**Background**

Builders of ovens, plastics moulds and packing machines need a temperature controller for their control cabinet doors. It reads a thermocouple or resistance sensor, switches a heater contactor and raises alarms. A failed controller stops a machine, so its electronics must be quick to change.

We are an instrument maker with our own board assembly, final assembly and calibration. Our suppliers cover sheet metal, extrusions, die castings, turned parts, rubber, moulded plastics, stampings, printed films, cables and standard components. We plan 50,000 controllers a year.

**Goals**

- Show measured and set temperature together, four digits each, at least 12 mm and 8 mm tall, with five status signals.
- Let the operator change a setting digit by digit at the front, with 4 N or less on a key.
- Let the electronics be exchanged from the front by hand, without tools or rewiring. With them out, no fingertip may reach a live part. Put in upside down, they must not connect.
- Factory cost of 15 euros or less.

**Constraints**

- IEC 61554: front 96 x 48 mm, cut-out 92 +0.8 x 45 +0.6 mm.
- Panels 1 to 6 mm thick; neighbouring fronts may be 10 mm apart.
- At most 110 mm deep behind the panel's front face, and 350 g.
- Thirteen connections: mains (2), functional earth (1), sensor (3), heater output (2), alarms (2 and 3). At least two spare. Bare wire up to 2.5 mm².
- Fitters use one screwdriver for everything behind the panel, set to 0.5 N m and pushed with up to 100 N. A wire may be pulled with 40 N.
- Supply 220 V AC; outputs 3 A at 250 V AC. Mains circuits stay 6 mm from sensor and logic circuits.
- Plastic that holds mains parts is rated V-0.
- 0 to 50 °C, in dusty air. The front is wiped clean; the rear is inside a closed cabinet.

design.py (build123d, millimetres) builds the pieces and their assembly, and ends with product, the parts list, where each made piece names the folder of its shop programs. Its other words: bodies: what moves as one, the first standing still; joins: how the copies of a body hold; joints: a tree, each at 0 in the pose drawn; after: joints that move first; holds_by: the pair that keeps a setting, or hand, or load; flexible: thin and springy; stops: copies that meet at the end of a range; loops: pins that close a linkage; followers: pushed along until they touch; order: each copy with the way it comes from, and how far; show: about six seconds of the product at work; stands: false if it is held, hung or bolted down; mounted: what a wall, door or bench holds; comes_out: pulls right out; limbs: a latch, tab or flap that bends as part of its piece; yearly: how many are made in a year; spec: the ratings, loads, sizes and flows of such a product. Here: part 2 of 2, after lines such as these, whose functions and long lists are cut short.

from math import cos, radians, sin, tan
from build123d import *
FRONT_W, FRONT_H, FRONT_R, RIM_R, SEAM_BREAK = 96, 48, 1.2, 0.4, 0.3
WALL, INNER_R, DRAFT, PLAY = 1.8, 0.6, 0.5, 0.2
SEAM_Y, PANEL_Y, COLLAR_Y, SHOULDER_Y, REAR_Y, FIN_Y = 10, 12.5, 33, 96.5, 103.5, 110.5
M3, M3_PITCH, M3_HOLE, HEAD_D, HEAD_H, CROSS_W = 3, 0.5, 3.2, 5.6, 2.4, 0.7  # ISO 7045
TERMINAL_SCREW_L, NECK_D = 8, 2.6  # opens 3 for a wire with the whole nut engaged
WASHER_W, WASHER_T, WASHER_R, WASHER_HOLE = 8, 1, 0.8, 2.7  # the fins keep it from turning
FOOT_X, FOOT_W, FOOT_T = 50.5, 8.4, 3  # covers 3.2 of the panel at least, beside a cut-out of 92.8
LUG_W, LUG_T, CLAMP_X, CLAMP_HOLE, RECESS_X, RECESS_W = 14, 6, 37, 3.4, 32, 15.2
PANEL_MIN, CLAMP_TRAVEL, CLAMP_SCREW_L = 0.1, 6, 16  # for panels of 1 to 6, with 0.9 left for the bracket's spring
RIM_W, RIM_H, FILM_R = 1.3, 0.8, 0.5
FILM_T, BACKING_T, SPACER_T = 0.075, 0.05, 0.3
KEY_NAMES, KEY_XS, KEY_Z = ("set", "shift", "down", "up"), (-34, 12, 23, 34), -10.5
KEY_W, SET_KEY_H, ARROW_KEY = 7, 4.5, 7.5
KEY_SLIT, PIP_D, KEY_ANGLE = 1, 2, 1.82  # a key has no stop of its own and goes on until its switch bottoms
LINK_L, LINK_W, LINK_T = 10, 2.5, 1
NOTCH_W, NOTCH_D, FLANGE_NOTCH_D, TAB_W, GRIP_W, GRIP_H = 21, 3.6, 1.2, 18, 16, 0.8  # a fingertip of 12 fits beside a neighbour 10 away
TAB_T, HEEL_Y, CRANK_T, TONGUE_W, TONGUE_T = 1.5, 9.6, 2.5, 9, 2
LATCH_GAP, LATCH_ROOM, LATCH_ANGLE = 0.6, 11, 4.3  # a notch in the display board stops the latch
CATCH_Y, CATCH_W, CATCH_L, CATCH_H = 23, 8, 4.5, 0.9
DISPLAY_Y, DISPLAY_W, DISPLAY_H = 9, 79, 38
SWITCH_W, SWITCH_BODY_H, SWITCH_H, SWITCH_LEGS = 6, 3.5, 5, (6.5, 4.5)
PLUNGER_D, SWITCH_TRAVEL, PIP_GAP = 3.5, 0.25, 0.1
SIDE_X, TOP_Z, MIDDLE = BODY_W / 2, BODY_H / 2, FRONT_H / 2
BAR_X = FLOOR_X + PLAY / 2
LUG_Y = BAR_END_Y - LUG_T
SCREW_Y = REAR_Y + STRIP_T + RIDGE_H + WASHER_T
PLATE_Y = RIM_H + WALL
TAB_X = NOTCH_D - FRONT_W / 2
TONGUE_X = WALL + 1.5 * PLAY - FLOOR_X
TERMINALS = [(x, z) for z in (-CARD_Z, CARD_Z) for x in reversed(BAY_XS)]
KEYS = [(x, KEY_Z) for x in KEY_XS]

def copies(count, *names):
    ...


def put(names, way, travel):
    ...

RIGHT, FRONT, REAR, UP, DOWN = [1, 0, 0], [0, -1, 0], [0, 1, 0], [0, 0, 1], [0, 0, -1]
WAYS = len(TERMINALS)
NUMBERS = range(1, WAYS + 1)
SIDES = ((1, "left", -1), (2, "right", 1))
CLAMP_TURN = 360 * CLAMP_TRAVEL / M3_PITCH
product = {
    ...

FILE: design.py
    "limbs": [
        {"name": "latch", "of": "Bezel-1", "box": [[-FRONT_W / 2, PLATE_Y, -TAB_W / 2 - 0.5], [TONGUE_X + TONGUE_T + PLAY, CATCH_Y + CATCH_L + 1, TAB_W / 2 + 0.5]],
         "at": [TAB_X + TAB_T / 2, PLATE_Y, MIDDLE], "axis": DOWN, "range": [0, LATCH_ANGLE]},
        *[{"name": f"{key} key", "of": "Bezel-1", "box": [[x - KEY_W / 2 - 0.1, RIM_H - SPACER_T - 0.1, z - LINK_L], [x + KEY_W / 2 + 0.1, DISPLAY_Y - SWITCH_H, z + KEY_W / 2 + 0.1]],
           "at": [x, PLATE_Y - LINK_T / 2, z - LINK_L + MIDDLE], "axis": [-1, 0, 0], "range": [0, KEY_ANGLE]} for key, (x, z) in zip(KEY_NAMES, KEYS)],
    ],

    "joints": [
        {"name": "draw-out", "type": "slide", "on": "case", "moves": "chassis", "at": [0, SEAM_Y, MIDDLE], "axis": FRONT, "range": [0, 95],
         "comes_out": True, "after": {"latch": LATCH_ANGLE}, "holds_by": ["Bezel-1", "Case-1"]},
        *[{"name": f"{key} switch", "type": "slide", "on": "chassis", "moves": f"{key} plunger", "at": [x, DISPLAY_Y - SWITCH_BODY_H, z + MIDDLE],
           "axis": REAR, "range": [0, SWITCH_TRAVEL]} for key, (x, z) in zip(KEY_NAMES, KEYS)],
        *[{"name": f"terminal {i}", "type": "screw", "on": "case", "moves": f"terminal screw {i}", "at": [x, REAR_Y, z + MIDDLE],
           "axis": REAR, "pitch": M3_PITCH, "range": [0, 360 * TERMINAL_SCREW_L / M3_PITCH], "comes_out": True} for i, (x, z) in zip(NUMBERS, TERMINALS)],
        *[{"name": f"washer {i}", "type": "slide", "on": "case", "moves": f"terminal washer {i}", "at": [x, REAR_Y, z + MIDDLE],
           "axis": REAR, "range": [0, TERMINAL_SCREW_L], "comes_out": True} for i, (x, z) in zip(NUMBERS, TERMINALS)],
        *[{"name": f"{side} screw", "type": "screw", "on": "case", "moves": f"{side} clamp screw", "at": [s * CLAMP_X, LUG_Y, MIDDLE],
           "axis": REAR, "pitch": M3_PITCH, "range": [0, 360 * (CLAMP_SCREW_L - LUG_T + 1) / M3_PITCH], "comes_out": True} for i, side, s in SIDES],
        # The clamping range; with its screw out, a bracket also slides right off to the rear
        *[{"name": f"{side} clamp", "type": "slide", "on": "case", "moves": f"{side} bracket", "at": [s * BAR_X, COLLAR_Y, MIDDLE], "axis": REAR,
           "range": [0, CLAMP_TRAVEL], "after": {f"{side} screw": CLAMP_TURN}, "holds_by": [f"Clamp screw-{i}", f"Bracket-{i}"]} for i, side, s in SIDES],
    ],
    "stops": [
        {"joint": "draw-out", "at": 0, "between": ["Bezel-1", "Case-1"]},
        {"joint": "latch", "at": LATCH_ANGLE, "between": ["latch", "Display board-1"]},
        *[{"joint": f"{side} clamp", "at": 0, "between": [f"Bracket-{i}", "Case-1"]} for i, side, s in SIDES],
        *[{"joint": f"{side} clamp", "at": CLAMP_TRAVEL, "between": [f"Bracket-{i}", f"Clamp screw-{i}"]} for i, side, s in SIDES],
    ],
    "loops": [{"between": [f"terminal washer {i}", f"terminal screw {i}"], "at": [x, SCREW_Y - WASHER_T / 2, z + MIDDLE], "axis": REAR}
              for i, (x, z) in zip(NUMBERS, TERMINALS)],
    "followers": [{"joint": f"{key} switch", "between": [f"Switch plunger-{i}", f"{key} key"], "toward": -1} for i, key in enumerate(KEY_NAMES, 1)],
    "order": [
        {"put": ["Case-1"]},
        put(copies(2, "Insert"), REAR, 30),
        # A fixture holds each nut square in its contact while the screw draws them tight; the terminal is then pressed in as one
        *[{"group": f"terminal-{i}", "steps": [{"put": [f"Contact-{i}"]}, put([f"Terminal nut-{i}"], RIGHT, 10),
                                               put([f"Terminal screw-{i}", f"Terminal washer-{i}"], REAR, 10)]} for i in NUMBERS],
        put(copies(WAYS, "@terminal"), REAR, 30),
        {"group": "face", "steps": [{"put": ["Overlay-1"]}, put(["Overlay backing-1"], REAR, 10), put(["Overlay spacer-1"], REAR, 10)]},
        {"group": "processor", "steps": [{"put": ["Processor board-1"]}, put(["Header socket-2", "Header socket-3"], UP, 10)]},
        {"group": "cards", "steps": [
            {"put": ["Power board-1"]},
            put(["Header socket-1"], DOWN, 10),
            put(["Board pillar-1"], UP, 10),
            put(["@processor"], UP, 10),
        ]},
        {"group": "chassis", "steps": [
            {"put": ["Display board-1"]},
            put(copies(3, "Pin header"), REAR, 10),  # reflowed with the chips, while the board's face is still bare
            put(copies(4, "Large digit", "Large LED segments"), FRONT, 15),
            put(copies(4, "Small digit", "Small LED segments"), FRONT, 15),
            put(copies(4, "Switch", "Switch plunger"), FRONT, 15),
            put(copies(5, "Indicator LED"), FRONT, 15),
            put(["Bezel-1"], FRONT, 35),
            put(["@cards"], REAR, 25),
            put(["@face"], FRONT, 10),
        ]},
        put(["@chassis"], FRONT, 100),
        put(["Label-1"], UP, 10),
        put(copies(2, "Bracket"), REAR, 100),  # the fitter adds these once the case is through the panel
        put(copies(2, "Clamp screw"), REAR, 35),
    ],
    "show": [
        {"light": True, "seconds": 0.8},
        *[{"move": {f"{key} key": angle}, "seconds": 0.2} for key in ("set", "shift", "up", "down", "set") for angle in (KEY_ANGLE, 0)],
        {"move": {"latch": LATCH_ANGLE}, "seconds": 0.3},
        {"light": False, "seconds": 0.1},
        {"move": {"draw-out": 60}, "seconds": 1.2},
        {"move": {"draw-out": 0}, "seconds": 1.2},
        {"move": {"latch": 0}, "seconds": 0.2},
        {"light": True, "seconds": 0.8},
    ],
    "stands": False,
    "mounted": ["Case-1"],
    "spec": {
        "size": [2 * FOOT_X, FIN_Y, FRONT_H], "grams": 280, "volts": 220, "watts": 3,
        "work": [{"drive": f"{key} key", "by": "finger", "out": f"{key} switch", "travel": SWITCH_TRAVEL, "newtons": 1} for key in KEY_NAMES],
        "loads": [
            *[{"on": f"Bracket-{i}", "newtons": 250, "way": REAR, "at": [s * FRONT_W / 2, PANEL_Y + PANEL_MIN, MIDDLE]} for i, side, s in SIDES],
            {"on": "Terminal screw-4", "newtons": 40, "way": REAR},  # a pull on the wire
            {"on": "Terminal screw-5", "newtons": 100, "way": FRONT},  # the screwdriver's push
        ],
    },
}
